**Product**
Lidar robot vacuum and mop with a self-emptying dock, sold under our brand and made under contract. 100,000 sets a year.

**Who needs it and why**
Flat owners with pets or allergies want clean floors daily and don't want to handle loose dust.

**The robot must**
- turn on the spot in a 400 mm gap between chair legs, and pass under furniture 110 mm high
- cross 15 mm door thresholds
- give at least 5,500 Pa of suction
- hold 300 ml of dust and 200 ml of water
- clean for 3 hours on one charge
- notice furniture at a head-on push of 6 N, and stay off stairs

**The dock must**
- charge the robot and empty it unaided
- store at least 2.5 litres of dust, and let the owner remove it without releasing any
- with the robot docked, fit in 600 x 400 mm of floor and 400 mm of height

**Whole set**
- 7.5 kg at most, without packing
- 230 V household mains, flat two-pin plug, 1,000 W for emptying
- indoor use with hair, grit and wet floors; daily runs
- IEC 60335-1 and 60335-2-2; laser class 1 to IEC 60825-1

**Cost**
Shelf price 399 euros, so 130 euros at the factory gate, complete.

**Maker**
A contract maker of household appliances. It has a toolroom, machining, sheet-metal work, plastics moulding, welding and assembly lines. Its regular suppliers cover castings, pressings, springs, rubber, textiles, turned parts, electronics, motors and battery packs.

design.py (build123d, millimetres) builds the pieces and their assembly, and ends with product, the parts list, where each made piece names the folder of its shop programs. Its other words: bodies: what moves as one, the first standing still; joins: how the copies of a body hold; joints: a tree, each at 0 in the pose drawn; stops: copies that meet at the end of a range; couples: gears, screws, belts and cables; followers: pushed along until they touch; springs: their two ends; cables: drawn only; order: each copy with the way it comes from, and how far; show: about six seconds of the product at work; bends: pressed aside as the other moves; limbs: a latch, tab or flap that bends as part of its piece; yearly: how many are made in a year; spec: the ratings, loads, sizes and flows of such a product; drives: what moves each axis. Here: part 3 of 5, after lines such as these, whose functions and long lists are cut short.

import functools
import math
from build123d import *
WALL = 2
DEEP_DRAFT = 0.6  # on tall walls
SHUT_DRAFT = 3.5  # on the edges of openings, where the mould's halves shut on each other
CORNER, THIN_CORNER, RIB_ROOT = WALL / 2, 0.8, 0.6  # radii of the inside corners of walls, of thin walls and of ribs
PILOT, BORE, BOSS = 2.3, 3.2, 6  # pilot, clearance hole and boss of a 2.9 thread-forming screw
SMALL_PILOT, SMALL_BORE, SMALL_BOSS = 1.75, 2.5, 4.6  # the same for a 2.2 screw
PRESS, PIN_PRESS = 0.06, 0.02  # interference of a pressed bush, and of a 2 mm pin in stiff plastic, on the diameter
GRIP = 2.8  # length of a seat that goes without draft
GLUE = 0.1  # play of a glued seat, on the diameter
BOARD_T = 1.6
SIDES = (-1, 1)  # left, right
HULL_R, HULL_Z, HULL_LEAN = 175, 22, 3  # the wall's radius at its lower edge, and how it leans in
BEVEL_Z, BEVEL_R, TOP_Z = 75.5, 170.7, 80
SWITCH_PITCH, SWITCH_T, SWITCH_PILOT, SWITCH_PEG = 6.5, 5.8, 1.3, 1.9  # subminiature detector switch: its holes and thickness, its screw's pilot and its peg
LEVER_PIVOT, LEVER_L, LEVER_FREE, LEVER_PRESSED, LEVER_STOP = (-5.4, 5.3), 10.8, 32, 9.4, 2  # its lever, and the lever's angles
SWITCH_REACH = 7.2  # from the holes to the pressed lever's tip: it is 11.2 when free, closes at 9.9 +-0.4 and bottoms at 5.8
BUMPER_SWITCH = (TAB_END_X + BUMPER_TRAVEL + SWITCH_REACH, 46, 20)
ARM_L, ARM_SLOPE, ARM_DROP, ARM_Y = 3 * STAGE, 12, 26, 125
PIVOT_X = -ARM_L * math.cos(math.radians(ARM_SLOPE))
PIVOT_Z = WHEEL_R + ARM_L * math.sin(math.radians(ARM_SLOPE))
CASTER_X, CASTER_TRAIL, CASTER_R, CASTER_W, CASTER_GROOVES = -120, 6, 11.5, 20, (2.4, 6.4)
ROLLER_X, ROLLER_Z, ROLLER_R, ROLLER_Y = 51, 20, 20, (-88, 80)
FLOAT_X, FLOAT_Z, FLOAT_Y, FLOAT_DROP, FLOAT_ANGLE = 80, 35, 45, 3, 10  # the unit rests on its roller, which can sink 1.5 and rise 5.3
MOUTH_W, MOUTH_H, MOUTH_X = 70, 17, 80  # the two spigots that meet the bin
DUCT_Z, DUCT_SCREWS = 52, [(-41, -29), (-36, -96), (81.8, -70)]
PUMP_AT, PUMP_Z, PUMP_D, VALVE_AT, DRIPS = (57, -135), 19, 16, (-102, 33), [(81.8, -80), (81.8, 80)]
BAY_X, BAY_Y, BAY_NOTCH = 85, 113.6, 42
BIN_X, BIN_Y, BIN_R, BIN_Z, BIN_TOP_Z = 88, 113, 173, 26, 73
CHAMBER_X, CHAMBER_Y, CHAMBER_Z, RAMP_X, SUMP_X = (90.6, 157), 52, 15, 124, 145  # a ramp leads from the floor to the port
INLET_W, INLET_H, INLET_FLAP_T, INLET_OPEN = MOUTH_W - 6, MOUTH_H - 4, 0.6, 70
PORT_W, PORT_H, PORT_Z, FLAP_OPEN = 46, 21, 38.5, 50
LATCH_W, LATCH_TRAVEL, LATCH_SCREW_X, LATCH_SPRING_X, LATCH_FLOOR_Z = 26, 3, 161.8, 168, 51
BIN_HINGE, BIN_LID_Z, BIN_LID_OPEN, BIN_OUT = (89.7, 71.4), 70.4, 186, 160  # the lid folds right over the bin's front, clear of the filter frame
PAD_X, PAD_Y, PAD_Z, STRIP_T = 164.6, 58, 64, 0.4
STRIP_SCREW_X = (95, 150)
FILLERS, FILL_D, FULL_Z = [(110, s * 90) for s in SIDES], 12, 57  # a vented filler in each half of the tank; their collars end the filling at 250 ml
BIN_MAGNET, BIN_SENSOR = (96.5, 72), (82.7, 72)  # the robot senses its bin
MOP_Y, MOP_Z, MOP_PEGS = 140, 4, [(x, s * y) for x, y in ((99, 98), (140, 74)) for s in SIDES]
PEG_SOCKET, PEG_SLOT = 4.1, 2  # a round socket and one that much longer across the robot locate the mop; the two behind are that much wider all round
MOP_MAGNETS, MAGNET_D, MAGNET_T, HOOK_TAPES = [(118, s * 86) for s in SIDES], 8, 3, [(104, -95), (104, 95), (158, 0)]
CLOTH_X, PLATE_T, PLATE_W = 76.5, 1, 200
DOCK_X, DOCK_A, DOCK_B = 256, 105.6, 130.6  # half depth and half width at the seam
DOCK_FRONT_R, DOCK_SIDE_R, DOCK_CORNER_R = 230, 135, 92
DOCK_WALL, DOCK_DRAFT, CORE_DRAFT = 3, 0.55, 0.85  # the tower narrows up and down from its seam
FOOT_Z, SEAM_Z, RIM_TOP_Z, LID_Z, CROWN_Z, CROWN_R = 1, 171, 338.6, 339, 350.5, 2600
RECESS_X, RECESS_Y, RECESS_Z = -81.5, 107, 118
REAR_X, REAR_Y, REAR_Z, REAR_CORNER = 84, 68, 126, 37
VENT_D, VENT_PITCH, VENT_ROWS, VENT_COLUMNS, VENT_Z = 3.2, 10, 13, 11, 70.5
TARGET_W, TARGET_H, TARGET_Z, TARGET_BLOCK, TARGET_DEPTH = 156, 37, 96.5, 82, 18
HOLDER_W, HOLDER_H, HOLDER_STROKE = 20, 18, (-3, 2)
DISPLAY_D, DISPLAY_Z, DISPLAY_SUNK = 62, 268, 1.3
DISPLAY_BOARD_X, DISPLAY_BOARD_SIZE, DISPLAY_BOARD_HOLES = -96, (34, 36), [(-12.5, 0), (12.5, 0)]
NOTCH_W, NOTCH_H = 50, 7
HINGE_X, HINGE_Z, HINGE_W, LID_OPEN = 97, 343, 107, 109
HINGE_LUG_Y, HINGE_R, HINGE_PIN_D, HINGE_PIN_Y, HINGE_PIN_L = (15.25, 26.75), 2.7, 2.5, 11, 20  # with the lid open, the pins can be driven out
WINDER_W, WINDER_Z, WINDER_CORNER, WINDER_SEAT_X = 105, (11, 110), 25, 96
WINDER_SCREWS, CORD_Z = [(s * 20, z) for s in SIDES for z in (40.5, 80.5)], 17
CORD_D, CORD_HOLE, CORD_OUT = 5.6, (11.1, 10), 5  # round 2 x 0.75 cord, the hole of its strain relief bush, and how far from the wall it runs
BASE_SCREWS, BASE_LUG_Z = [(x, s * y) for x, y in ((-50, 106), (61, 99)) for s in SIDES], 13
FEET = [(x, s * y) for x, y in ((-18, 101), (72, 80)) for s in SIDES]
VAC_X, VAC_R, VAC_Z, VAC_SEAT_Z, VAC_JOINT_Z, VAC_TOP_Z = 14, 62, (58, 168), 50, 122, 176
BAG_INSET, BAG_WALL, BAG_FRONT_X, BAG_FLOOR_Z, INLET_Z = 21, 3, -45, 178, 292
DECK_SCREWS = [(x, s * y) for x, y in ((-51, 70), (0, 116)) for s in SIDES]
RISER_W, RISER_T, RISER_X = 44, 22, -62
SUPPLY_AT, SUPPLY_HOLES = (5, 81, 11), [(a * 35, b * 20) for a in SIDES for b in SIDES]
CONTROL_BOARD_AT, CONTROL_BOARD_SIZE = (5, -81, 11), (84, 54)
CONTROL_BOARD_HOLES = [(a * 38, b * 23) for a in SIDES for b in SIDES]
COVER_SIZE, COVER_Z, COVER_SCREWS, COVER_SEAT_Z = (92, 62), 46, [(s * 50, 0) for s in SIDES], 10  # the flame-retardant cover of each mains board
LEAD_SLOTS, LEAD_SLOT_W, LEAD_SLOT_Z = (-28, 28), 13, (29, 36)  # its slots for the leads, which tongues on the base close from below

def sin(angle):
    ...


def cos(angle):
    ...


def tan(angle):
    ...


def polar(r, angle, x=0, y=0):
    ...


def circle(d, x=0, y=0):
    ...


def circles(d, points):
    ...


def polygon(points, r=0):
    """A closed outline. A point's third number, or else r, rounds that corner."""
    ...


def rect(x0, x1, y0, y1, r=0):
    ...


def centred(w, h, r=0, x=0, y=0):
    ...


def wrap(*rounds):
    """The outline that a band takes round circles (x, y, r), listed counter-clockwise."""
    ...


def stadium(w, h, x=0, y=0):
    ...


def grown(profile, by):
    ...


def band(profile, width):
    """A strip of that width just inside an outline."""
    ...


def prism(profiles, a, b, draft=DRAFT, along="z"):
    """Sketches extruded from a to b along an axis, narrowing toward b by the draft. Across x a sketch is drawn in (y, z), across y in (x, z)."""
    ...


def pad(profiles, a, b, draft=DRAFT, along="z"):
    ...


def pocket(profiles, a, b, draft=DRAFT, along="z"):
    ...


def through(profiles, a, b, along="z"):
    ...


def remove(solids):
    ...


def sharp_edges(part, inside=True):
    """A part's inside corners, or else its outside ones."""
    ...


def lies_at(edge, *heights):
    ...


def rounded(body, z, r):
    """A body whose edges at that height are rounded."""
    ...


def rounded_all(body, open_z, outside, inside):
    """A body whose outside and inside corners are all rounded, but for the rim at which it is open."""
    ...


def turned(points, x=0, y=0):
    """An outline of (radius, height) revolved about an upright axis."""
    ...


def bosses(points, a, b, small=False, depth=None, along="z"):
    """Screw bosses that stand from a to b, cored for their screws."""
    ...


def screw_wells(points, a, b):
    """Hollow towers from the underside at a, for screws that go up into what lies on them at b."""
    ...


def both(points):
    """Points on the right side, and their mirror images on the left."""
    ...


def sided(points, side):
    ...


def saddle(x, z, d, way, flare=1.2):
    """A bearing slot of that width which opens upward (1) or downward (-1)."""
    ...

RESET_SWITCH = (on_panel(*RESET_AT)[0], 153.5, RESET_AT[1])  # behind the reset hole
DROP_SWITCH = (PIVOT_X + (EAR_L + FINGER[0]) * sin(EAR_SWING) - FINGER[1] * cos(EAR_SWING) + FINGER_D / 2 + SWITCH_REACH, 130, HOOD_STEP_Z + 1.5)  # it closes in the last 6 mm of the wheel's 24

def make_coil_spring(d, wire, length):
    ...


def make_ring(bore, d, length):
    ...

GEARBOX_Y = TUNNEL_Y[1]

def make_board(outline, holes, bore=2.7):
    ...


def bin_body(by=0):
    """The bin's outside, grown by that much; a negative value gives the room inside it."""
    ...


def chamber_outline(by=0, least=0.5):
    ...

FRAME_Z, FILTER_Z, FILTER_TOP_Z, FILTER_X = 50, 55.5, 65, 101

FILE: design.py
FRAME_GAP, FRAME_WALL, LEDGE_Z, SEAL_W, SEAL_H = 1.7, 1.5, 67.9, 2.4, 3.6  # the foam rings round the filter frame are squeezed by 30%
STRIP_SCREWS_AT = both([(x, PAD_Y) for x in STRIP_SCREW_X])


def tank_rooms():
    """The bin's hollow, left and right of the dust chamber and the port."""
    rear, y, half = CHAMBER_X[1] + WALL, CHAMBER_Y + WALL, PORT_W / 2 + WALL
    right = [(BAY_X, y), (rear, y, 3), (rear, half, 1.7), (180, half)]
    chamber = prism(polygon(sided(right, -1) + right[::-1]), BIN_TOP_Z - 1, BIN_Z, DEEP_DRAFT)
    rooms = rounded_all(bin_body(-WALL).solid(), BIN_Z, CORNER, CORNER) - chamber
    return [rounded_all(room, BIN_Z, THIN_CORNER, THIN_CORNER) for room in rooms.solids()]


def make_bin():
    rear, port_x, half, (hinge_x, hinge_z) = CHAMBER_X[1], BIN_R + 0.3, PORT_W / 2, BIN_HINGE
    floor = polygon([(0, CHAMBER_Z), (RAMP_X, CHAMBER_Z, 10), (SUMP_X, BIN_Z + WALL), (rear, PORT_Z - 7.6), (rear + 1, TOP_Z), (0, TOP_Z)])
    with BuildPart() as box:
        add(bin_body())
        remove(tank_rooms())
        # dust chamber between the two halves of the tank
        pit = prism(rect(BIN_X + 1.6, rear, -CHAMBER_Y - 1.5, CHAMBER_Y + 1.5, 4), BIN_Z, CHAMBER_Z - WALL, DEEP_DRAFT)
        add(pit & prism(Pos(0.6, -WALL) * floor, -60, 60, 0, "y"))
        pad(centred(PORT_W + 4, PORT_H + 4, 0, 0, PORT_Z), rear + 12, port_x, 0, "x")
        for s in SIDES:  # seats of the charging pads
            add(prism(stadium(18, 12, s * PAD_Y, PAD_Z) + centred(8, 5, 0, s * PAD_Y, BIN_TOP_Z - 3.2), PAD_X, PAD_X - 10, -DEEP_DRAFT, "x") - bin_body(-1))
            remove(prism(stadium(12, 7, s * (PAD_Y + 0.5), PAD_Z), PAD_X, PAD_X - 10, along="x") - bin_body(0.05))
        pad([rect(BIN_X + 1.5, STRIP_SCREW_X[0], s * (CHAMBER_Y + 0.5), s * (CHAMBER_Y + 9.5)) for s in SIDES], BIN_TOP_Z - 1, hinge_z - 3, DEEP_DRAFT)
        pad(circles(SMALL_BOSS, STRIP_SCREWS_AT), BIN_TOP_Z - 1, BIN_TOP_Z - 7.5)
        pad(circles(FILL_D + 3.4, FILLERS), BIN_TOP_Z - 1, FULL_Z, DEEP_DRAFT)
        dust = (prism(chamber_outline(), BIN_TOP_Z, CHAMBER_Z, DEEP_DRAFT) & prism(floor, -60, 60, 0, "y")).solid()
        remove(rounded_all(dust, BIN_TOP_Z, CORNER, CORNER))
        remove(prism(rect(SUMP_X, rear - 0.4, 0.5 - CHAMBER_Y, CHAMBER_Y - 0.5), BIN_Z, PORT_Z) - prism(Pos(0.6, -WALL) * floor, -60, 60, 0, "y"))
        pad([rect(x - 0.8, x + 0.8, s * (CHAMBER_Y - 3.6), s * CHAMBER_Y) for x in (108, 140) for s in SIDES], FRAME_Z, CHAMBER_Z, -DEEP_DRAFT)
        # emptying port, and over it the latch's pocket
        pocket(centred(PORT_W, PORT_H, 2, 0, PORT_Z), port_x, rear + 1.6, DEEP_DRAFT, "x")
        through(centred(39, 14.4, 1.5, 0, PORT_Z - 0.3), rear - 2, rear + 2, "x")
        pocket(rect(rear + WALL, 168, -half, half) + rect(rear + 5, 180, -LATCH_W / 2 - 0.5, LATCH_W / 2 + 0.5), BIN_TOP_Z, LATCH_FLOOR_Z, DEEP_DRAFT)
        pad(rect(rear + 1, LATCH_SCREW_X - 1, -1.8, 1.8), LATCH_FLOOR_Z, LATCH_FLOOR_Z + 6)
        bosses([(LATCH_SCREW_X, 0)], LATCH_FLOOR_Z, LATCH_FLOOR_Z + 6, small=True)
        pad(circle(2.8, LATCH_SPRING_X), LATCH_FLOOR_Z, LATCH_FLOOR_Z + 3)
        # dirt inlet, air outlet, valve seat, fillers, hinge slots and the beds of the charging strips
        through([centred(INLET_W, INLET_H, 2, 0, z) for z in (FLOAT_Z, DUCT_Z + MOUTH_H / 2)] + [circle(8 + GLUE, *VALVE_AT)], BIN_X - 1, BIN_X + 4, "x")
        through(circles(FILL_D, FILLERS), BIN_TOP_Z - GRIP, BIN_TOP_Z)
        pocket(circles(FILL_D, FILLERS), BIN_TOP_Z - GRIP, FULL_Z, -DEEP_DRAFT)
        through(circles(SWITCH_PILOT, STRIP_SCREWS_AT), BIN_TOP_Z, BIN_TOP_Z - 6)
        bed = polygon([(BIN_X, TOP_Z), (BIN_X, BIN_TOP_Z - 1.5), (BIN_X + 1.1, BIN_TOP_Z - STRIP_T), (PAD_X - 0.7, BIN_TOP_Z - STRIP_T), (PAD_X + 0.5, BIN_TOP_Z - 1.6), (PAD_X + 0.5, TOP_Z)])
        for s in SIDES:
            through(bed, s * (PAD_Y - 3.2), s * (PAD_Y + 3.2), "y")
        through(saddle(hinge_x, hinge_z, WALL + 0.3, 1) + rect(BIN_X, hinge_x, hinge_z - WALL / 2 - 0.15, TOP_Z), -CHAMBER_Y - 7.4, CHAMBER_Y + 7.4, "y")
        pocket(rect(hinge_x, CHAMBER_X[0] + 3, -CHAMBER_Y, CHAMBER_Y), BIN_TOP_Z, hinge_z - WALL / 2 - 0.15, DEEP_DRAFT)  # square corners for the lid
    return box.part


def bin_plan(by=0):
    return circle(2 * (BIN_R + by)) & rect(BIN_X - by, 200, -BIN_Y - by, BIN_Y + by)


def make_tank_floor():
    """Welded under the bin; its sump joins the two halves of the tank, and a hose draws from it."""
    under, tongue = BIN_Z - WALL, bin_plan(-WALL - 0.15).face()
    with BuildPart() as floor:
        pad(bin_plan(), under, BIN_Z, 0)
        pad(rect(BIN_X, SUMP_X + 5.5, -CHAMBER_Y - 7.5, CHAMBER_Y + 7.5), under, CHAMBER_Z - 6, DEEP_DRAFT)
        pad(band(tongue.fillet_2d(2 * CORNER, tongue.vertices()), 1.3) - rect(0, 200, -CHAMBER_Y - 9, CHAMBER_Y + 9), BIN_Z, BIN_Z + 1.5, 0)
        remove(rounded_all(prism(rect(BIN_X + 1.5, SUMP_X + 3.7, -CHAMBER_Y - 5.7, CHAMBER_Y + 5.7), BIN_Z, CHAMBER_Z - 4.2, DEEP_DRAFT), BIN_Z, CORNER, CORNER))
        pad(circles(3.8, MOP_PEGS), under, under - 7)
        pad([band(circle(MAGNET_D + 3, *point), 1.45) for point in (*MOP_MAGNETS, BIN_MAGNET)], under, under - GRIP, 0)
    return floor.part


def make_filter_frame():
    """Carries the filter, and leads the clean air from over it down to the outlet."""
    front, top, room = CHAMBER_X[0] + FRAME_GAP, BIN_LID_Z - 0.02, chamber_outline(-FRAME_GAP - FRAME_WALL, 1.5)
    with BuildPart() as frame:
        pad(chamber_outline(-FRAME_GAP), LEDGE_Z, FRAME_Z, DEEP_DRAFT)
        pad(chamber_outline(-FRAME_GAP), LEDGE_Z, top, 0)
        pad(chamber_outline(-0.4), LEDGE_Z, LEDGE_Z - 1.1, 0)  # seat of the lid's ring
        pocket(room, top, FILTER_Z, DEEP_DRAFT)
        pocket(grown(room, -0.2), FRAME_Z, FILTER_Z - FRAME_WALL, DEEP_DRAFT)
        pad(rect(FILTER_X - 1.4, FILTER_X, 2.5 - CHAMBER_Y, CHAMBER_Y - 2.5), FILTER_Z, FILTER_Z + 2, 0)
        fillet([edge for edge in sharp_edges(frame.part) if lies_at(edge, FILTER_Z, FILTER_Z - FRAME_WALL)], THIN_CORNER)
        through([rect(FILTER_X + 3, CHAMBER_X[1] - 6.5, y - 14, y + 14, 2) for y in (-31, 0, 31)], FILTER_Z - FRAME_WALL, FILTER_Z)
        through([rect(s * 1, s * (MOUTH_W / 2 - 3), FILTER_Z + 0.4, LEDGE_Z - 1.3) for s in SIDES], front - 1, front + 3, "x")
        pad(rect(FILTER_X - 1.4, FILTER_X, -12, 12), FILTER_Z + 2, top - 0.4, DEEP_DRAFT)  # tab to lift it out by
    return frame.part


def make_filter_seal():
    """One ring keeps the dirt under the frame; a second seals the lid."""
    with BuildPart() as seal:
        pad(chamber_outline(0.3) - chamber_outline(0.3 - SEAL_W), 0, SEAL_H, 0)
    return seal.part


def make_filter():
    inset = FRAME_GAP + FRAME_WALL + 0.2
    rear = CHAMBER_X[1] - inset
    with BuildPart() as pleats:
        pad(rect(FILTER_X + 0.05, rear, inset - CHAMBER_Y, CHAMBER_Y - inset, 1.5), FILTER_Z, FILTER_TOP_Z, 0)
        fillet(pleats.edges().group_by(Axis.Z)[0], CORNER)
        through([polygon([(y - 1.8, FILTER_TOP_Z + 1), (y, FILTER_Z + 1.5), (y + 1.8, FILTER_TOP_Z + 1)]) for y in range(-44, 45, 4)], FILTER_X + 2, rear - 2, "x")
    return pleats.part


def make_bin_lid():
    x, z = BIN_HINGE
    with BuildPart() as lid:
        pad(chamber_outline(-0.25) + rect(x, x + 9, 0.25 - CHAMBER_Y, CHAMBER_Y - 0.25), BIN_LID_Z, BIN_LID_Z + WALL, 0)
        pad(circle(WALL, x, z), -CHAMBER_Y - 7, CHAMBER_Y + 7, 0, "y")  # its ends are the pivots, which the charging strips hold in their slots
        pocket(stadium(6, 22, CHAMBER_X[1] - 7), BIN_LID_Z + WALL, BIN_LID_Z + 1, 30)  # finger hold
    return lid.part


def make_inlet_flap():
    """Along z into the bin. Its upper edge is bonded over the inlet; the air lifts it, and it falls shut on the dirt."""
    with BuildPart() as flap:
        pad(centred(INLET_W + 6, INLET_H + 8, 2, 0, 2), 0, INLET_FLAP_T, 0)
    return flap.part


LATCH_FOOT_Z = LATCH_FLOOR_Z + 6 + LATCH_TRAVEL
LATCH_TOP_Z = BIN_TOP_Z - 0.5
LATCH_SPACER = (2.3, 3.2, LATCH_TRAVEL + WALL)  # the screw is tightened on it, and the latch slides on it
LATCH_FRONT_X, LATCH_GUIDE_Y = LATCH_SCREW_X - 2.6, (10, 14)  # two guides at its top slide on the pocket's wall, so that the load on its hook can't cock it


def latch_guides():
    return [rect(LATCH_FRONT_X, 165, *(s * y for y in LATCH_GUIDE_Y)) for s in SIDES]


def make_latch():
    half, low = LATCH_W / 2, LATCH_FLOOR_Z + LATCH_TRAVEL + 0.5
    with BuildPart() as latch:
        pad(rect(164.4, BIN_R - 1.4, -half, half, 1) + rect(164.4, 167.5, -half - 4, half + 4), low, LATCH_TOP_Z, DEEP_DRAFT)
        pad(rect(170, BIN_R, 1.5 - half, half - 1.5, 1), low, low + 6, DEEP_DRAFT)  # ledge for the thumb
        pocket(rect(165.4, BIN_R - 2.6, -half + 1.8, half - 1.8), LATCH_FLOOR_Z, LATCH_TOP_Z - WALL, DEEP_DRAFT)
        pad(rect(LATCH_FRONT_X, 165, -4, 4), LATCH_FOOT_Z, LATCH_FOOT_Z + WALL, 0)
        pad(latch_guides(), LATCH_TOP_Z - WALL, LATCH_TOP_Z, 0)
        through(circle(LATCH_SPACER[1] + 0.3, LATCH_SCREW_X), LATCH_FOOT_Z, LATCH_FOOT_Z + WALL)
        pad(polygon([(164.8, LATCH_TOP_Z), (169.2, LATCH_TOP_Z), (169.1, LATCH_TOP_Z + 4.4), (168.3, LATCH_TOP_Z + 4.4), (164.8, LATCH_TOP_Z + 1.4)]), -7, 7, 0, "y")  # hook behind the shell's rim
        pad(circle(2.8, LATCH_SPRING_X), LATCH_TOP_Z - WALL, LATCH_TOP_Z - WALL - 3)
    return latch.part


LATCH_SPRING = (4.2, 0.4, LATCH_TOP_Z - WALL - LATCH_FLOOR_Z)


def make_latch_spring():
    return make_coil_spring(*LATCH_SPRING)


def make_port_flap():
    """Along z out of the port. The flap hangs from its frame on a thin hinge, and the dock's suction lifts it."""
    w, h = PORT_W - 0.2, PORT_H - 0.2
    with BuildPart() as flap:
        pad(band(centred(w + 0.4, h + 0.4, 2.2), 1.4), 0, 5, 0)
        pad(rect(2.2 - w / 2, w / 2 - 2.2, 2.2 - h / 2, h / 2 - 2.7, 0.8), 0, 1.4, 0)
        pad(rect(4 - w / 2, w / 2 - 4, h / 2 - 3, h / 2 - 1), 0, 0.6, 0)
    return flap.part


def make_fill_plug():
    with BuildPart() as plug:
        pad(wrap((0, 0, 9), (16, 0, 4)), 0, 1, 0)
        add(turned([(4.4, 0), (FILL_D / 2 + 0.3, 0), (FILL_D / 2 + 0.3, -3.5), (5.4, -4.5), (4.5, -4.5)]))
        through(circle(0.8), 0, 1)  # lets air into the tank as the pump empties it
    return plug.part


STRIP_BEND_R, STRIP_W, STRIP_LEG, STRIP_HOLE, PAD_W = 0.85, 6, 12, 2.1, 14
STRIP_X = (BIN_X + 0.35, PAD_X)


def make_charging_strip():
    """From the pad on the bin's back, over its top, where two screws hold it, to the spring pin at its front. The origin is at the height of its top."""
    (front, rear), t, r = STRIP_X, STRIP_T, STRIP_BEND_R
    with BuildPart() as strip:
        outer = polygon([(front - t, -STRIP_LEG), (rear + t, -STRIP_LEG), (rear + t, 0, r + t), (front - t, 0, r + t)])
        inner = polygon([(front, -STRIP_LEG), (rear, -STRIP_LEG), (rear, -t, r), (front, -t, r)])
        pad(outer - inner, -STRIP_W / 2, STRIP_W / 2, 0, "y")
        pad(centred(PAD_W, 8, 2, 0, PAD_Z - BIN_TOP_Z), rear, rear + t, 0, "x")
        through(circles(STRIP_HOLE, [(x, 0) for x in STRIP_SCREW_X]), -t, 0)
    return strip.part


MAGNET_Z = BIN_Z - WALL - MAGNET_T  # where the magnets meet


def mop_plan(by=0, front=BIN_X + 1):
    return circle(2 * (BIN_R + by)) & rect(front - by, 200, -MOP_Y - by, MOP_Y + by)


def sump_notch():
    """The gap in the mop holder's front wall, for the tank's sump."""
    half, low = CHAMBER_Y + 8, CHAMBER_Z - 6.3
    wide = half + (HULL_Z - low) * tan(SHUT_DRAFT)
    return polygon([(-half, low), (half, low), (wide, HULL_Z), (-wide, HULL_Z)])


def make_mop_holder():
    grips = lambda by: [Rot(0, 0, s * 22) * rect(BIN_R - 4 - by, 180, -9 - by, 9 + by) for s in SIDES]
    sockets = lambda d: [circle(d, *MOP_PEGS[0]), stadium(d, d + PEG_SLOT, *MOP_PEGS[1]), *circles(d + PEG_SLOT, MOP_PEGS[2:])]
    top = HULL_Z - 0.4
    with BuildPart() as holder:
        pad(mop_plan().cut(*grips(0)), top, MOP_Z, DEEP_DRAFT)
        remove(rounded_all(prism(mop_plan(-1.7).cut(*grips(1.7)), top, MOP_Z + WALL, DEEP_DRAFT), top, THIN_CORNER, THIN_CORNER))
        pad([Rot(0, 0, s * 22) * rect(BIN_R - 5, BIN_R - 1.5, y - 0.8, y + 0.8) for s in SIDES for y in (-3, 3)], top, MOP_Z, DEEP_DRAFT)
        through(sump_notch(), BIN_X, BIN_X + 4, "x")
        # sockets for the bin's pegs, which take the drag, and seats of the magnets, which take the weight
        pad(sockets(PEG_SOCKET + 2.9), BIN_Z - WALL, MOP_Z + WALL, -DEEP_DRAFT)
        pocket(sockets(PEG_SOCKET), BIN_Z - WALL, MOP_Z + WALL)
        pad(circles(MAGNET_D + 3, MOP_MAGNETS), MAGNET_Z - 0.2, MOP_Z + WALL, -DEEP_DRAFT)
        through(circles(MAGNET_D + GLUE, MOP_MAGNETS), MAGNET_Z, MAGNET_Z - MAGNET_T)
        pocket(circles(MAGNET_D - 1.2, MOP_MAGNETS), MAGNET_Z - MAGNET_T, MOP_Z + WALL)
    return holder.part


def make_hook_tape():
    with BuildPart() as tape:
        pad(centred(16, 60, 2), 0, -0.8, 0)
    return tape.part


def make_mop_cloth():
    with BuildPart() as cloth:
        pad(circle(2 * BIN_R) & rect(CLOTH_X, 200, -MOP_Y - 2, MOP_Y + 2, 8), 0, MOP_Z, 0)
    return cloth.part


# ======== Dock

@functools.cache
def dock_plan(inset=0):
    """The tower's oval: front and side arcs, blended at the corners."""
    with BuildSketch() as plan:
        Rectangle(400, 400)
        for s in SIDES:
            with Locations((0, s * (DOCK_SIDE_R - DOCK_B))):
                Circle(DOCK_SIDE_R - inset, mode=Mode.INTERSECT)
            with Locations((s * (DOCK_FRONT_R - DOCK_A), 0)):
                Circle(DOCK_FRONT_R - inset, mode=Mode.INTERSECT)
        fillet([v for v in plan.vertices() if abs(v.X) > 30 and abs(v.Y) > 30], DOCK_CORNER_R - inset)
    return plan.face()


def tower(z, inset=0):
    """The tower from its seam to that height, or a body that far inside it."""
    return prism(dock_plan(inset), SEAM_Z, z, DOCK_DRAFT)


def foot_plan(inset=0):
    return rect(RECESS_X + inset, 60, inset - 119, 119 - inset, 48 - inset)


def front_recess(by=0):
    arch = polygon([(-RECESS_Y - by - 1, -10), (RECESS_Y + by + 1, -10), (RECESS_Y + by - 0.4, RECESS_Z + by, 20 + by), (0.4 - RECESS_Y - by, RECESS_Z + by, 20 + by)])
    ceiling = prism(arch, RECESS_X + 22, -110, -5, "x")
    return Pos(0, 0, -1.9) * ceiling - prism(foot_plan(by), RECESS_Z + 10, -20, DOCK_DRAFT)


def rear_recess(by=0):
    arch = polygon([(-REAR_Y - by - 0.6, -30), (REAR_Y + by + 0.6, -30), (REAR_Y + by - 1.2, REAR_Z + by - 1, REAR_CORNER + by), (1.2 - REAR_Y - by, REAR_Z + by - 1, REAR_CORNER + by)])
    with BuildPart() as recess:
        pad(arch, REAR_X - by, 115, -3, "x")
        fillet([edge for edge in recess.edges().group_by(Axis.X)[0] if edge.center().Z > -25], 8 + by)
    return recess.part


def lower_room(by=0):
    """Inside the lower shell, or that far into its wall."""
    wall = DOCK_WALL - by
    return prism(dock_plan(wall - 0.1), SEAM_Z + 5, -1, CORE_DRAFT) - front_recess(wall) - Pos(REAR_X, 0, 0) * Rot(0, DOCK_DRAFT, 0) * Pos(-REAR_X, 0, 0) * rear_recess(wall)


def front_wall(y, z):
    """A place on the outside of the recess's wall, which leans with the draft: x across, y up, z into the tower."""
    return Pos(RECESS_X, y, RECESS_Z + 10) * Rot(0, -DOCK_DRAFT, 0) * Pos(0, 0, z - RECESS_Z - 10) * Plane.YZ.location


VENTS = [((k - (VENT_COLUMNS - 2 + row % 2) / 2) * VENT_PITCH, VENT_Z + row * VENT_PITCH / 2) for row in range(VENT_ROWS) for k in range(VENT_COLUMNS - 1 + row % 2)]


def base_lugs():
    return [wrap((x, y, 4), (x * 1.06, y * 1.06, 4)) & dock_plan(2.5) for x, y in BASE_SCREWS]


def cord_hole():
    """The hole with two flats of an 11.1 x 10 strain relief bush."""
    return circle(CORD_HOLE[0]) & centred(20, CORD_HOLE[1])


def make_dock_lower_shell():
    with BuildPart() as shell:
        add(tower(FOOT_Z))
        pad(dock_plan(DOCK_WALL / 2 + 0.1), SEAM_Z, SEAM_Z + 3, 0)  # lap inside the upper shell
        remove([front_recess(), rear_recess(), lower_room()])
        pad(base_lugs(), BASE_LUG_Z, BASE_LUG_Z + DOCK_WALL, 0)
        pad(circles(BOSS, BASE_SCREWS), BASE_LUG_Z + DOCK_WALL, BASE_LUG_Z + 8.5)
        through(circles(PILOT, BASE_SCREWS), BASE_LUG_Z, BASE_LUG_Z + 8.5)
        bosses(WINDER_SCREWS, REAR_X, WINDER_SEAT_X, along="x")
        through(Pos(0, CORD_Z) * cord_hole(), REAR_X - 4, REAR_X + 1, "x")
        windows = [centred(TARGET_W, TARGET_H, 0.5, 0, TARGET_Z), centred(PORT_W + 4, PORT_H + 7, 6, 0, PORT_Z)] + [centred(HOLDER_W + 0.6, HOLDER_H + 0.6, 3.3, s * PAD_Y, PAD_Z - 1) for s in SIDES]
        through(windows, RECESS_X - 1, RECESS_X + 6, "x")
        for s in SIDES:
            through(circles(VENT_D, VENTS), s * 110, s * 135, "y")
    return shell.part


def bag_plan(by=0):
    """Outside of the bag chamber at its rim."""
    plan = (dock_plan(BAG_INSET - by) & rect(BAG_FRONT_X - by, 200, -200, 200)).faces()[0]
    return plan.fillet_2d(16 + by, plan.vertices().group_by(Axis.X)[0])


def finger_notch(by=0):
    profile = polygon([(-NOTCH_W / 2 - 2 - by, RIM_TOP_Z + 4), (-NOTCH_W / 2 + 2.5 - by, RIM_TOP_Z - NOTCH_H - by, 4 + by), (NOTCH_W / 2 - 2.5 + by, RIM_TOP_Z - NOTCH_H - by, 4 + by), (NOTCH_W / 2 + 2 + by, RIM_TOP_Z + 4)])
    ramp = polygon([(-110, RIM_TOP_Z - NOTCH_H - 3 - by), (-100.5 + by, RIM_TOP_Z - NOTCH_H + 1 - by, 2 + by), (-97 + by, RIM_TOP_Z + 4), (-110, RIM_TOP_Z + 4)])
    return prism(profile, -110, -90, 0, "x") & prism(ramp, -40, 40, 0, "y")


def display_disc(d):
    return prism(circle(d, 0, DISPLAY_Z), -110, -95, 0, "x")


def make_dock_upper_shell():
    deck = RIM_TOP_Z - DOCK_WALL
    with BuildPart() as shell:
        add(tower(RIM_TOP_Z))
        through(centred(300, 300), SEAM_Z - 1, SEAM_Z + 0.4)  # the seam's shadow line
        remove([tower(deck, DOCK_WALL) - finger_notch(DOCK_WALL), finger_notch()])
        through(dock_plan(DOCK_WALL / 2), SEAM_Z, SEAM_Z + 3)
        remove([display_disc(DISPLAY_D + 0.4) - tower(RIM_TOP_Z, DISPLAY_SUNK), display_disc(DISPLAY_D - 9)])
        through([bag_plan(0.3)] + circles(BORE, DECK_SCREWS), deck - 1, RIM_TOP_Z)
        # the gap that the lid's back swings through, and the hinge's lugs
        through(rect(HINGE_X - 5, 110, -HINGE_W / 2, HINGE_W / 2) & dock_plan(DOCK_WALL + 1.7), deck - 1, RIM_TOP_Z)
        through(rect(HINGE_X - 5, 110, -HINGE_W / 2, HINGE_W / 2), RIM_TOP_Z - 3, RIM_TOP_Z)
        lug = wrap((HINGE_X - 7.6, HINGE_Z + 0.6, HINGE_R - 0.6), (HINGE_X, HINGE_Z, HINGE_R)) + polygon([(HINGE_X - 10, RIM_TOP_Z), (HINGE_X - 5, RIM_TOP_Z), (HINGE_X - 5.1, HINGE_Z), (HINGE_X - 9.6, HINGE_Z)])
        for s in SIDES:
            pad(lug - circle(HINGE_PIN_D - PIN_PRESS, HINGE_X, HINGE_Z), s * HINGE_LUG_Y[0], s * HINGE_LUG_Y[1], 0, "y")
    return shell.part


def crown(by=0):
    with BuildPart() as dome:
        with BuildSketch(Plane.XZ):
            with BuildLine():
                r = CROWN_R - by
                arc = ThreePointArc(*((x, CROWN_Z - CROWN_R + math.sqrt(r * r - x * x)) for x in (0, 70, 140)))
                Polyline(arc @ 1, (140, LID_Z - 1), (0, LID_Z - 1), arc @ 0)
            make_face()
        revolve(axis=Axis.Z)
    return dome.part


LID_INSET = (LID_Z - SEAM_Z) * tan(DOCK_DRAFT)
LINER_Z = 341.5


def make_dock_lid():
    with BuildPart() as lid:
        add(prism(dock_plan(LID_INSET), LID_Z, CROWN_Z + 1, 2) & crown())
        remove(prism(dock_plan(LID_INSET + WALL), LID_Z, CROWN_Z + 1, 2) & crown(WALL))
        through(rect(HINGE_X - 5, 110, -HINGE_W / 2, HINGE_W / 2), LID_Z, LID_Z + 1)
    return lid.part


KNUCKLES = [(HINGE_PIN_Y, HINGE_LUG_Y[0] - 0.25), (HINGE_LUG_Y[1] + 0.25, HINGE_PIN_Y + HINGE_PIN_L)]


def make_lid_liner():
    """Bonded under the lid; it carries the gasket and the hinge's knuckles."""
    with BuildPart() as liner:
        pad(bag_plan(2.6), LINER_Z, LINER_Z + WALL, 0)
        # the ribs carry the suction from rim to rim, and four run on over the knuckles
        ribs = [(sum(knuckle) / 2, HINGE_X - 2) for knuckle in KNUCKLES] + [(66, 73)]
        add([rib & crown(WALL) for rib in prism([rect(BAG_FRONT_X - 1, end, s * y - 0.9, s * y + 0.9) for y, end in ribs for s in SIDES], LINER_Z + WALL, CROWN_Z)])
        fillet([edge for edge in sharp_edges(liner.part) if edge.length > 50], RIB_ROOT)
        knuckle = wrap((HINGE_X - 16, HINGE_Z, 1.5), (HINGE_X, HINGE_Z, HINGE_R)) & polygon([(0, LINER_Z), (HINGE_X - 9, LINER_Z), (HINGE_X - 3, HINGE_Z - HINGE_R), (110, HINGE_Z - 4), (110, CROWN_Z), (0, CROWN_Z)])
        for s in SIDES:
            for inner, outer in KNUCKLES:
                pad(knuckle - circle(HINGE_PIN_D + 0.15, HINGE_X, HINGE_Z), s * inner, s * outer, 0, "y")
    return liner.part


def make_lid_gasket():
    """The lid's weight closes it, and the suction squeezes it from 3 to 2."""
    with BuildPart() as gasket:
        pad(bag_plan(2.5) - bag_plan(-4.5), 0, 3, 0)
    return gasket.part


BAG_RIM_Z = LINER_Z - 2
VAC_SCREWS = [polar(VAC_R + 4, angle, VAC_X) for angle in (45, 135, 225, 315)]
VAC_FEET = [polar(42, angle, VAC_X) for angle in (45, 135, 225, 315)]
CHAMBER_SCREWS = [polar(51, angle, VAC_X) for angle in (45, 135, 225, 315)]


def chamber_wall(z):
    """A place on the outside of the bag chamber's front wall: x across, y up, z into the chamber."""
    return Pos(BAG_FRONT_X, 0, BAG_RIM_Z) * Rot(0, -DEEP_DRAFT, 0) * Pos(0, 0, z - BAG_RIM_Z) * Plane.YZ.location


GROMMETS = [(30, INLET_Z - 54), (-74, INLET_Z - 54)]  # for the bag switch's wires, and for the vacuum switch that tells a full bag
BAG_RIB, BAG_RIB_Z = 4, (BAG_FLOOR_Z + 14, 255)  # ribs and posts hold the bag off the walls and the motor filter
BAG_RIB_ANGLES = [0, 180] + [s * angle for angle in (30, 60, 90, 118, 150) for s in SIDES]  # the longest run into the front corners
BAG_POSTS = [(VAC_X, 0)] + [polar(31, angle, VAC_X) for angle in range(0, 360, 60)]


def make_grommet():
    with BuildPart() as grommet:
        add(turned([(1.1, -1), (4, -1), (4, 0), (2.65, 0), (2.65, BAG_WALL), (4, BAG_WALL), (4, BAG_WALL + 1), (1.1, BAG_WALL + 1)]))
    return grommet.part


def make_vacuum_switch():
    """Along z into the chamber."""
    with BuildPart() as switch:
        pad(circle(16), -1, -10, 0)
        pad(circle(2.4), -1, BAG_WALL + 2, 0)
        through(circle(1), 0, BAG_WALL + 2)
    return switch.part


def bag_room():
    """The chamber's hollow, between its ribs and posts."""
    floor = BAG_FLOOR_Z + BAG_WALL
    clear = prism(bag_plan(-BAG_WALL - BAG_RIB), BAG_RIM_Z, BAG_RIB_Z[0], DEEP_DRAFT)
    with BuildPart() as room:
        add(rounded(prism(bag_plan(-BAG_WALL), BAG_RIM_Z, floor, DEEP_DRAFT), floor, BAG_WALL / 2))
        for angle in BAG_RIB_ANGLES:
            top = BAG_RIB_Z[0] if abs(angle) > 90 else BAG_RIB_Z[1]
            remove(Pos(VAC_X, 0) * Rot(0, 0, angle) * prism(rect(40.7, 120, -0.6, 0.6), top, BAG_FLOOR_Z + 1, -DOCK_DRAFT) - clear)
        pocket(band(circle(83, VAC_X), 1.8), floor, BAG_FLOOR_Z + 8)  # keeps the motor filter in place
        pocket(circles(3.4, BAG_POSTS), floor, BAG_RIB_Z[0])
        fillet([edge for edge in sharp_edges(room.part, inside=False) if edge.length > 8 and not lies_at(edge, BAG_RIM_Z)], RIB_ROOT)
    return room.part


def make_bag_chamber():
    deck = RIM_TOP_Z - DOCK_WALL
    with BuildPart() as chamber:
        add(rounded(prism(bag_plan(), BAG_RIM_Z, BAG_FLOOR_Z, DEEP_DRAFT), BAG_FLOOR_Z, 1.5 * BAG_WALL))
        # a flange under the deck and ribs down the flat front stand up to 26 kPa
        pad(bag_plan(5.5) + rect(BAG_FRONT_X - 20, BAG_FRONT_X, -66, 66, 5), deck - 0.2, deck - 0.2 - BAG_WALL, 0)
        fillet([edge for edge in sharp_edges(chamber.part) if lies_at(edge, deck - 0.2)], RIB_ROOT)
        pad([rect(s * y - 1.2, s * y + 1.2, BAG_FLOOR_Z + 2 * BAG_WALL, deck - 1) for y in (38, 60) for s in SIDES], BAG_FRONT_X + 2.5, BAG_FRONT_X - 14, along="x")
        fillet([edge for edge in sharp_edges(chamber.part) if (edge @ 0.5).X > BAG_FRONT_X - 1 and edge.length > BAG_WALL + 2], CORNER)
        pad([wrap((x, y, 3.2), (x + 7, y, 3.2) if x else (x, y * 0.94, 3.2)) for x, y in DECK_SCREWS], deck, deck - 9)
        remove(bag_room())
        through(circles(PILOT, DECK_SCREWS), deck, deck - 9)
        grille = circles(8, [polar(r, a, VAC_X) for r, step in ((10.5, 60), (21, 30)) for a in range(0, 360, step)])
        through(grille + circles(BORE, CHAMBER_SCREWS), BAG_FLOOR_Z, BAG_FLOOR_Z + BAG_WALL)
        through([centred(RISER_W + 0.3, RISER_T + 0.3, 0, 0, INLET_Z), *circles(5, GROMMETS)], BAG_FRONT_X - 1, BAG_FRONT_X + 5, "x")
    return chamber.part


COLLAR_W, COLLAR_H, COLLAR_T = 70, 60, 2  # the bag's card
BAG_FLAP_T = 0.8  # the flap behind it
BAG_SWITCH_Y = -COLLAR_H / 2 - SWITCH_REACH

def make_bag_holder():
    """Rails for the bag's collar, and the seat of the bag switch."""
    half, low, slot = COLLAR_W / 2 + 0.3, -COLLAR_H / 2, COLLAR_T + 1.9
    with BuildPart() as holder:
        pad(rect(-half - 2, half + 2, low - 14, COLLAR_H / 2 - 6, 1), 0, 1.6)
        through([rect(s * (half - 3.3), s * (half + 0.1), low + 3.7, 20.3) for s in SIDES] + [centred(RISER_W - 4, RISER_T - 4, 2)], 0, 1.6)
        pad([rect(s * 12, s * half, low - 2, low) for s in SIDES], 1.6, slot)
        for s in SIDES:
            rail = [(half + 0.05, 1.6), (half + 1.9, 1.6), (half + 1.8, slot + 1.5), (half - 2.9, slot + 1.5), (half - 3, slot), (half, slot)]
            pad(polygon([(s * x, z) for x, z in rail]), low + 4, 20, 0, "y")
            bead = polygon([(-8, slot + 0.1), (-6, slot - 0.55), (2, slot - 0.55), (8, slot + 0.1)])  # pinches the card against the inlet, and holds it down on the switch
            pad(bead, s * (half - 2.8), s * (half - 0.6), 0, "x")
        pad(circles(SWITCH_PEG, [(s * SWITCH_PITCH / 2, BAG_SWITCH_Y) for s in SIDES]), 1.6, 4.4, 0)
    return holder.part


BAG_SEAT = chamber_wall(INLET_Z) * Pos(0, 0, BAG_WALL)


def make_dust_bag():
    """3 litres, with its card collar."""
    plan = lambda by: bag_plan(by - 8.6) & rect(BAG_FRONT_X + 12 - by, 200, -200, 200)
    collar = BAG_SEAT * Pos(0, 0, 1.6)
    with BuildPart() as bag:
        pad(plan(0), BAG_RIB_Z[0] + 0.5, BAG_RIM_Z - 1, 0)
        add([collar * prism(centred(COLLAR_W, COLLAR_H, 4), 0, COLLAR_T, 0), collar * prism(centred(52, 32, 8), COLLAR_T, 9, 0)])
        through(plan(-0.6), BAG_RIB_Z[0] + 1.1, BAG_RIM_Z - 1.6)
        remove(collar * prism(centred(RISER_W - 4, RISER_T - 4, 4), -1, 12, 0))
        remove(collar * prism(centred(47, 27, 3), COLLAR_T, 12, 0))  # room for the flap
    return bag.part


def make_bag_flap():
    """Along z into the bag. Its upper edge is bonded to the card's back; the air pushes it open, and it springs shut."""
    with BuildPart() as flap:
        pad(rect(-22, 22, -11, 13, 3), 0, BAG_FLAP_T, 0)
    return flap.part


def make_disc(d, thickness):
    with BuildPart() as disc:
        pad(circle(d), 0, thickness, 0)
    return disc.part


def make_motor_filter():
    """Open-cell foam: the air passes through it."""
    with BuildPart() as foam:
        pad(circle(80), 0, 6, 0)
        through(circles(3.4, [(x - VAC_X, y) for x, y in BAG_POSTS]), 0, 6)
    return foam.part


def make_motor_gasket():
    return make_ring(56, 80, 3)


def make_sound_foam():
    """Open-cell foam over all the outlets: it damps the noise and catches the dust of the motor's brushes."""
    with BuildPart() as foam:
        pad(circle(2 * VAC_R - 6.6) - circle(38), 0, 6, 0)
        through(circles(BOSS + 0.2, [(x - VAC_X, y) for x, y in VAC_FEET]), 0, 6)
    return foam.part


def riser_path(by=0):
    """From the mouth in the front recess up to the bag."""
    h, start, end = RISER_T / 2 + by, RECESS_X + 5.5 + by, BAG_FRONT_X + BAG_WALL + 0.3 - by
    return polygon([(start, PORT_Z - h), (RISER_X + h, PORT_Z - h, 14 + by), (RISER_X + h, INLET_Z - h, 1 - by), (end, INLET_Z - h), (end, INLET_Z + h),
                    (RISER_X - h, INLET_Z + h, 18 + by), (RISER_X - h, PORT_Z + h, 0.5 - by), (start, PORT_Z + h)])


def make_riser_half(side):
    with BuildPart() as half:
        pad(riser_path(), 0, side * RISER_W / 2, DEEP_DRAFT, "y")
        pocket(riser_path(-WALL), 0, side * (RISER_W / 2 - WALL), DEEP_DRAFT, "y")
        seam = [rect(RISER_X + s * (RISER_T / 2 - 1), RISER_X + s * (RISER_T / 2 - WALL), 70, INLET_Z - 30) for s in SIDES]
        if side < 0:  # tongues, and the rebates that take them for welding
            pad(seam, 0, 1.5, 0, "y")
        else:
            through([grown(strip, 0.05) for strip in seam], 0, 1.6, "y")
    return half.part


def make_left_riser_half():
    return make_riser_half(-1)


def make_right_riser_half():
    return make_riser_half(1)


MOUTH_LIP, MOUTH_FOLD, MOUTH_ROOT, MOUTH_T = -4.6, (3, 0.3), 4.6, 1.15  # from the wall: the free lip, the fold's width and place, and the riser's mouth; the fold's wall, measured across


def mouth_body(by):
    ring = lambda out: centred(RISER_W - 2 * (WALL + MOUTH_T - by - out), RISER_T - 2 * (WALL + MOUTH_T - by - out), 1.5 + by + out)
    out, z = MOUTH_FOLD
    folds = [prism(ring(out), z, end, math.degrees(math.atan(out / abs(end - z)))) for end in (MOUTH_LIP + 1, MOUTH_ROOT - 1)]
    return prism(ring(0), MOUTH_LIP, MOUTH_ROOT + 4, 0).fuse(*folds)


def make_mouth_seal():
    """A bellows at its free length. The docked robot folds it 2.5 shorter, so its lip follows a robot that stands askew."""
    with BuildPart() as seal:
        add(mouth_body(MOUTH_T))
        pad(centred(PORT_W + 10, PORT_H + 10, 4), MOUTH_LIP, MOUTH_LIP + 1, 0)
        pad(centred(RISER_W - 0.5, RISER_T - 0.5, 2), MOUTH_ROOT - 1, MOUTH_ROOT, 0)
        remove(mouth_body(0))
    return seal.part


def make_target_panel():
    """A flat middle between two dark pockets: the mark that the lidar docks by. The beacon shines through it."""
    half, h = TARGET_W / 2 - 0.15, TARGET_H / 2 - 0.15
    pockets = lambda by: [rect(s * (TARGET_BLOCK / 2 - by), s * (half - 1.5 + by), 1.5 - h - by, h - 1.5 + by) for s in SIDES]
    with BuildPart() as panel:
        pad(rect(-half, half, -h, h, 1), 0.6, DOCK_WALL, 0)
        pad(rect(-TARGET_BLOCK / 2, TARGET_BLOCK / 2, -h - 2.5, h + 2) - centred(TARGET_BLOCK - 3, 2 * h - 3), DOCK_WALL, DOCK_WALL + 1.5, 0)
        pad(pockets(1.5), DOCK_WALL, TARGET_DEPTH + 1.5, 4)
        pocket(pockets(0.1), 0.6, TARGET_DEPTH, 4)
    return panel.part


HOLDER_NOSE = STRIP_X[1] + 2 * STRIP_T - DOCK_X - RECESS_X - (RECESS_Z + 10 - PAD_Z) * tan(DOCK_DRAFT)  # from the wall, with the robot pressing on it
HOLDER_FLANGE, CAP_DEPTH = DOCK_WALL - HOLDER_STROKE[0], 13
CONTACT_SPRING = (7, 0.5, CAP_DEPTH - HOLDER_NOSE - WALL)
CONTACT_W, CONTACT_H, CONTACT_GRIP, CONTACT_LEG = 8, 10, 9.2, 7


def make_contact_holder():
    with BuildPart() as holder:
        pad(centred(HOLDER_W, HOLDER_H, 3), HOLDER_FLANGE, HOLDER_NOSE, DEEP_DRAFT)
        pad(centred(HOLDER_W + 3, HOLDER_H + 3, 3), HOLDER_FLANGE, HOLDER_FLANGE + 1.5, 0)
        pocket(centred(HOLDER_W - 3.4, HOLDER_H - 3.4, 1.3), HOLDER_FLANGE + 1.5, HOLDER_NOSE + WALL, DEEP_DRAFT)
        pad(circle(4.4), HOLDER_NOSE + WALL, HOLDER_NOSE + WALL + 3)
        through([centred(CONTACT_W + 0.2, 1.2, 0, 0, s * (CONTACT_H / 2 + 0.3)) for s in SIDES], HOLDER_NOSE, HOLDER_NOSE + WALL)
        pocket([centred(CONTACT_W + 1.6, 2.6, 0, 0, s * (CONTACT_H / 2 + 0.3)) for s in SIDES], HOLDER_NOSE, HOLDER_NOSE + 0.7, 45)
    return holder.part


def make_dock_contact():
    """Clips through the holder's nose; its legs take the lead."""
    h, t, r = CONTACT_GRIP / 2, STRIP_T, STRIP_BEND_R
    with BuildPart() as contact:
        pad(polygon([(-h - t, CONTACT_LEG), (-h - t, -t, r + t), (h + t, -t, r + t), (h + t, CONTACT_LEG)]) - polygon([(-h, CONTACT_LEG), (-h, 0, r), (h, 0, r), (h, CONTACT_LEG)]), -CONTACT_W / 2, CONTACT_W / 2, 0, "x")
    return contact.part


def make_contact_cap():
    """Guides the holder and seats its spring."""
    stop = HOLDER_FLANGE + 1.5 + HOLDER_STROKE[1]
    with BuildPart() as cap:
        pad(centred(HOLDER_W + 7, HOLDER_H + 7, 5), DOCK_WALL, stop + 1.5)
        pad(centred(HOLDER_W + 1, HOLDER_H + 1, 3), stop + 1.5, CAP_DEPTH + 1.5)
        pocket(centred(HOLDER_W + 3.6, HOLDER_H + 3.6, 3.3), DOCK_WALL, stop)
        pocket(centred(HOLDER_W - 2, HOLDER_H - 2, 1.5), stop, CAP_DEPTH)
        pad(circle(4.4), CAP_DEPTH, CAP_DEPTH - 3)
        through(circle(3, 0, -5.6), CAP_DEPTH, CAP_DEPTH + 1.5)
    return cap.part


def make_contact_spring():
    return make_coil_spring(*CONTACT_SPRING)


def make_display_lens():
    holes = [(y, DISPLAY_Z + z) for y, z in DISPLAY_BOARD_HOLES]
    with BuildPart() as lens:
        add((display_disc(DISPLAY_D) & tower(RIM_TOP_Z)) - tower(RIM_TOP_Z, DISPLAY_SUNK))
        bosses(holes, -DOCK_A + 2, DISPLAY_BOARD_X, small=True, depth=6.5, along="x")
    return lens.part


def make_display_board():
    return make_board(centred(*DISPLAY_BOARD_SIZE), DISPLAY_BOARD_HOLES)


def make_control_board():
    return make_board(centred(*CONTROL_BOARD_SIZE), CONTROL_BOARD_HOLES)


def make_winder_plate():
    low, high = WINDER_Z
    middle = (low + high) / 2
    skin = lambda inset: prism(circle(2 * (DOCK_FRONT_R - inset), DOCK_A - 0.8 - DOCK_FRONT_R), 0, 130, 0)
    outline = centred(WINDER_W, high - low, WINDER_CORNER, 0, middle) - circle(8, 0, low + 5) - centred(4.4, 8, 0, 0, low)
    with BuildPart() as plate:
        pad(outline, 90, 110, 0, "x")
        remove(skin(2.6))
        pad(band(centred(62, 60, 14, 0, middle), 1.8), 103, REAR_X, along="x")  # the hub that the cord winds on
        pad(circles(9, WINDER_SCREWS), 103, WINDER_SEAT_X, along="x")
        add(skin(0), mode=Mode.INTERSECT)
        pocket(circles(6.2, WINDER_SCREWS), 106, WINDER_SEAT_X + WALL, along="x")
        through(circles(BORE, WINDER_SCREWS), WINDER_SEAT_X, 106, "x")
    return plate.part


BASE_TOP_Z = FOOT_Z + DOCK_WALL


def lead_slot(x, by=0):
    top, half = LEAD_SLOT_Z[1], LEAD_SLOT_W / 2 + by
    foot = half + top * tan(SHUT_DRAFT)
    return polygon([(x - foot, 0), (x + foot, 0), (x + half, top, 2), (x - half, top, 2)])


def cover_ears():
    return [wrap((x, y, 3), (0.8 * x, y, 3)) for x, y in COVER_SCREWS]


def make_mains_cover():
    """With the base, it shuts a board off from the exhaust air and from the shell."""
    length, width = COVER_SIZE
    with BuildPart() as cover:
        add(rounded(prism(centred(length, width, 4), BASE_TOP_Z, COVER_Z, DEEP_DRAFT), COVER_Z, WALL + CORNER))
        pad(cover_ears(), COVER_SEAT_Z, COVER_SEAT_Z + WALL, 0)
        remove(rounded(prism(centred(length - 2 * WALL, width - 2 * WALL, 2), BASE_TOP_Z, COVER_Z - WALL, DEEP_DRAFT), COVER_Z - WALL, CORNER))
        through([lead_slot(x) for x in LEAD_SLOTS], width / 2 - 4, width / 2, "y")
        through(circles(SMALL_BORE, COVER_SCREWS), COVER_SEAT_Z, COVER_SEAT_Z + WALL)
    return cover.part


def make_dock_base():
    """It comes off from below with both boards."""
    board_holes = [(CONTROL_BOARD_AT[0] + x, CONTROL_BOARD_AT[1] + y) for x, y in CONTROL_BOARD_HOLES] + [(SUPPLY_AT[0] + x, SUPPLY_AT[1] + y) for x, y in SUPPLY_HOLES]
    plan = (dock_plan(DOCK_WALL + 2.8) & foot_plan(DOCK_WALL + 1.5) + rect(-20, 200, -200, 200)) - rect(REAR_X - DOCK_WALL - 0.4, 200, -REAR_Y - 4, REAR_Y + 4)
    with BuildPart() as base:
        pad(plan, FOOT_Z, BASE_TOP_Z, 0)
        pad([rect(-70, 76, y - 0.8, y + 0.8) for y in (-44, 44)] + [rect(x - 0.8, x + 0.8, -44, 44) for x in (-45, VAC_X, 72)], BASE_TOP_Z, BASE_TOP_Z + 5)
        riser = prism(riser_path(0.1), -RISER_W, RISER_W, 0, "y")
        add([rib - riser for rib in prism([rect(RISER_X - 4, -44.5, y - 0.6, y + 0.6) for y in (-10, 10)], PORT_Z - 3, BASE_TOP_Z, -DEEP_DRAFT)])  # the riser's foot bears on these ribs
        for x, y, _ in (CONTROL_BOARD_AT, SUPPLY_AT):
            wall = y - math.copysign(COVER_SIZE[1] / 2 - 1.2, y)
            tongues = prism(centred(COVER_SIZE[0], 1.4, 0, x, wall), LEAD_SLOT_Z[0], BASE_TOP_Z, -DEEP_DRAFT)
            add([tongues & prism(lead_slot(x + slot, -0.2), wall - WALL, wall + WALL, 0, "y") for slot in LEAD_SLOTS])
            bosses([(x + dx, y + dy) for dx, dy in COVER_SCREWS], BASE_TOP_Z, COVER_SEAT_Z, small=True)
        pad(circles(14, FEET), BASE_TOP_Z, BASE_TOP_Z + 1.6, 0)
        through(circles(10.4, FEET), FOOT_Z, 3)
        screw_wells(BASE_SCREWS, FOOT_Z, BASE_LUG_Z)
        bosses(board_holes, BASE_TOP_Z, SUPPLY_AT[2], small=True)
        screw_wells(VAC_FEET, FOOT_Z, VAC_SEAT_Z)
    return base.part


def make_floor_plate():
    with BuildPart() as plate:
        pad(rect(CLOTH_X - DOCK_X, -50, -PLATE_W / 2, PLATE_W / 2, 10), 0, PLATE_T, 0)
    return plate.part


def vac_flange():
    return circle(2 * VAC_R, VAC_X).fuse(*[wrap((*screw, 3.6), (VAC_X, 0, 8)) for screw in VAC_SCREWS])


def motor_lead_gap():
    return prism(saddle(VAC_X, VAC_JOINT_Z - 4, 6, 1, SHUT_DRAFT), -200, -VAC_R + 4, 0, "y")


def make_lower_motor_housing():
    """The air leaves through its floor."""
    floor = VAC_SEAT_Z + WALL
    with BuildPart() as housing:
        pad(circle(2 * VAC_R, VAC_X), VAC_JOINT_Z, VAC_SEAT_Z)
        pad([wrap((*screw, 3.2), (VAC_X, 0, 3.2)) for screw in VAC_SCREWS], VAC_JOINT_Z, VAC_JOINT_Z - 9)
        pocket(circle(2 * (VAC_R - WALL), VAC_X), VAC_JOINT_Z, floor)
        through(circles(PILOT, VAC_SCREWS), VAC_JOINT_Z, VAC_JOINT_Z - 9)
        remove(motor_lead_gap())
        pad(band(circle(38, VAC_X), 1.9), floor, floor + 11)
        outlets = [polar(r, angle + turn, VAC_X) for r, turns in ((28, (0, 45)), (50, (-24, 0, 24))) for turn in turns for angle in range(0, 360, 90)]
        pad(circles(BOSS, VAC_FEET), floor, floor + 6.5)
        through(circles(13, outlets) + circles(PILOT, VAC_FEET), VAC_SEAT_Z, floor + 6.5)
    return housing.part


def make_upper_motor_housing():
    with BuildPart() as housing:
        add(rounded(prism(circle(2 * VAC_R, VAC_X), VAC_JOINT_Z, VAC_TOP_Z), VAC_TOP_Z, WALL + CORNER))
        pad(vac_flange(), VAC_JOINT_Z, VAC_JOINT_Z + WALL, 0)
        remove(rounded(prism(circle(2 * (VAC_R - WALL), VAC_X), VAC_JOINT_Z, VAC_TOP_Z - WALL), VAC_TOP_Z - WALL, CORNER))
        pad(band(circle(80, VAC_X), 1.8), VAC_TOP_Z - WALL, VAC_TOP_Z - WALL - 4)
        pad(circles(BOSS, CHAMBER_SCREWS), VAC_TOP_Z, BAG_FLOOR_Z, 0)
        pad(circles(BOSS, CHAMBER_SCREWS), VAC_TOP_Z - WALL, VAC_Z[1] + 0.6)
        through(circles(PILOT, CHAMBER_SCREWS), BAG_FLOOR_Z, VAC_Z[1] + 1.6)
        through([circle(54, VAC_X)] + circles(BORE, VAC_SCREWS), VAC_JOINT_Z, VAC_TOP_Z)
    return housing.part


def make_upper_motor_ring():
    """Stretched 2% over the motor's neck and squeezed 0.5 under the housing's roof."""
    top, seat = VAC_TOP_Z - WALL + 0.5, VAC_Z[1]
    with BuildPart() as ring:
        add(turned([(20.6, seat), (38.2, seat), (38.2, top), (34, top), (34, seat + 3), (20.6, seat + 3)]))
    return ring.part


def make_lower_motor_ring():
    """2% tight on the motor's bearing boss and in the housing's cup, so that it takes the motor's torque."""
    floor, seat = VAC_SEAT_Z + WALL, VAC_Z[0]
    with BuildPart() as ring:
        add(turned([(11, floor), (17.45, floor), (17.45, seat + 7), (12.7, seat + 7), (12.7, seat), (11, seat)]))
    return ring.part


def make_vacuum_motor():
    """Through-flow motor: fan shell on top, then the frame with its stator, and the brush bridge."""
    low, top = VAC_Z
    with BuildPart() as motor:
        add(turned([(18, top + 3), (21, top + 3), (21, top), (53, top, 6), (53, top - 36), (41, top - 36), (41, top - 46), (20, top - 46), (20, top - 20), (52, top - 20), (52, top - 1, 5), (18, top - 1)]))
        pad(centred(72, 72, 14) - circle(40), top - 46, top - 78, 0)
        pad([rect(s * 30, s * 33, -14, 14) for s in SIDES], top - 78, low + 11, 0)
        pad(rect(-33, 33, -14, 14), low + 11, low + 8, 0)
        pad([rect(s * 12, s * 42, -5, 5) for s in SIDES], low + 14, low + 24, 0)  # brush holders
        pad(circle(26), low + 8, low, 0)
        through(circle(8.1), low + 3, low + 11)
        through(circles(9, [polar(31, angle) for angle in range(0, 360, 30)]), top - 46, top - 19)
    return motor.part


def make_vacuum_rotor():
    low, top = VAC_Z
    with BuildPart() as rotor:
        add(turned([(0, low + 3.1), (4, low + 3.1), (4, low + 13), (11.5, low + 13), (11.5, low + 26), (19.5, low + 30), (19.5, top - 44), (4, top - 40), (4, top - 19.7), (46, top - 19.7), (46, top - 18.7), (6, top - 18.7), (6, top - 10), (0, top - 10)]))
        pad([Rot(0, 0, k * 40) * polygon([(19, 0), (40, 21), (39.4, 21.8), (18.6, 0.9)]) for k in range(9)], top - 18.7, top - 6, 0)
    return rotor.part


def make_power_supply():
    with BuildPart() as supply:
        pad(centred(78, 48), 0, BOARD_T, 0)
        pad([centred(22, 20, 1), centred(3, 26, 0, 18), centred(8, 14, 0, -33), centred(8, 14, 0, 33)], BOARD_T, 16, 0)
        pad([circle(13, -21, 9), circle(8, 24.5, 9), circle(8, 24.5, -9), centred(11, 12, 1, -21, -9)], BOARD_T, 22, 0)
        through(circles(2.7, SUPPLY_HOLES), 0, BOARD_T)
    return supply.part


def make_cord_bush():
    """It turns the cord along the wall, toward +x."""
    with BuildPart() as bush:
        pad(circle(14), 0, 2, 0)
        pad(circle(CORD_D + 3, 0, CORD_OUT), -4.3, 8, 0, "x")
        pad(cord_hole(), 0, -8.4, 0)
        through(circle(CORD_D), -9, CORD_OUT + 1)
        through(circle(CORD_D + 0.1, 0, CORD_OUT), -2, 9, "x")
    return bush.part


def make_mains_plug():
    """Lies flat on z = 0, with its pins toward +y."""
    with BuildPart() as plug:
        pad(polygon([(-3.5, 0), (3.5, 0), (4.5, 12), (10, 20), (10, 34), (-10, 34), (-10, 20), (-4.5, 12)], 1.5), 0, 10, 0)
        pad([centred(1.5, 6.3, 0, s * 6.35, 5) for s in SIDES], 34, 50, 0, "y")
    return plug.part


def make_beacon():
    with BuildPart() as beacon:
        pad(centred(40, 14, 1), 0, 4.5, 0)
        through([circle(5, x) for x in (-15, -5, 5, 15)], 0, 2)
    return beacon.part


def make_foot():
    with BuildPart() as foot:
        add(turned([(0, 0), (5, 0), (4.2, -3), (0, -3)]))
    return foot.part


# ======== Places

def facing_x(x, y, z, way=1):
    return Plane((x, y, z), x_dir=(0, way, 0), z_dir=(way, 0, 0)).location


def facing_y(x, y, z, way=1):
    return Plane((x, y, z), x_dir=(1, 0, 0), z_dir=(0, way, 0)).location


def arm(side, u=0, v=0, out=0):
    return Plane((PIVOT_X, side * ARM_Y, PIVOT_Z), x_dir=(cos(ARM_SLOPE), 0, -sin(ARM_SLOPE)), z_dir=(0, side, 0)).location * Pos(u, v, out)


def gearbox(point, out):
    return facing_y(point[0], GEARBOX_Y + out, point[1])


DOCK, UPSIDE_DOWN, TURNED_OVER = Pos(DOCK_X, 0, 0), Rot(180, 0, 0), Pos(0, 0, SWITCH_T) * Rot(0, 180, 0)
HANDS = {-1: ("left", 1), 1: ("right", 2)}
SWITCHES = {  # each one's seat, its lever's angle as drawn, the body that carries it, and what presses it
    **{f"{HANDS[s][0]} {name}": (Pos(x, s * y, z) * Rot(0, 0, 90) * (TURNED_OVER if s < 0 else Pos()), LEVER_FREE, "robot", presser.format(HANDS[s][0].title()))
       for name, (x, y, z), presser in (("bumper switch", BUMPER_SWITCH, "Retaining strip-1"), ("drop switch", DROP_SWITCH, "{} gear cover-1")) for s in SIDES},
    "bag switch": (DOCK * BAG_SEAT * Pos(0, BAG_SWITCH_Y, 1.6) * TURNED_OVER, LEVER_PRESSED, "dock", "Dust bag-1")}
ROLLER = facing_y(ROLLER_X, ROLLER_Y[0], ROLLER_Z)
CASTER_AXLE = (CASTER_X - CASTER_TRAIL, 0, CASTER_R)
FLAP = facing_x(CHAMBER_X[1] + 1.6, 0, PORT_Z)
RESET = facing_y(*RESET_SWITCH) * Pos(0, 0, 0.07)
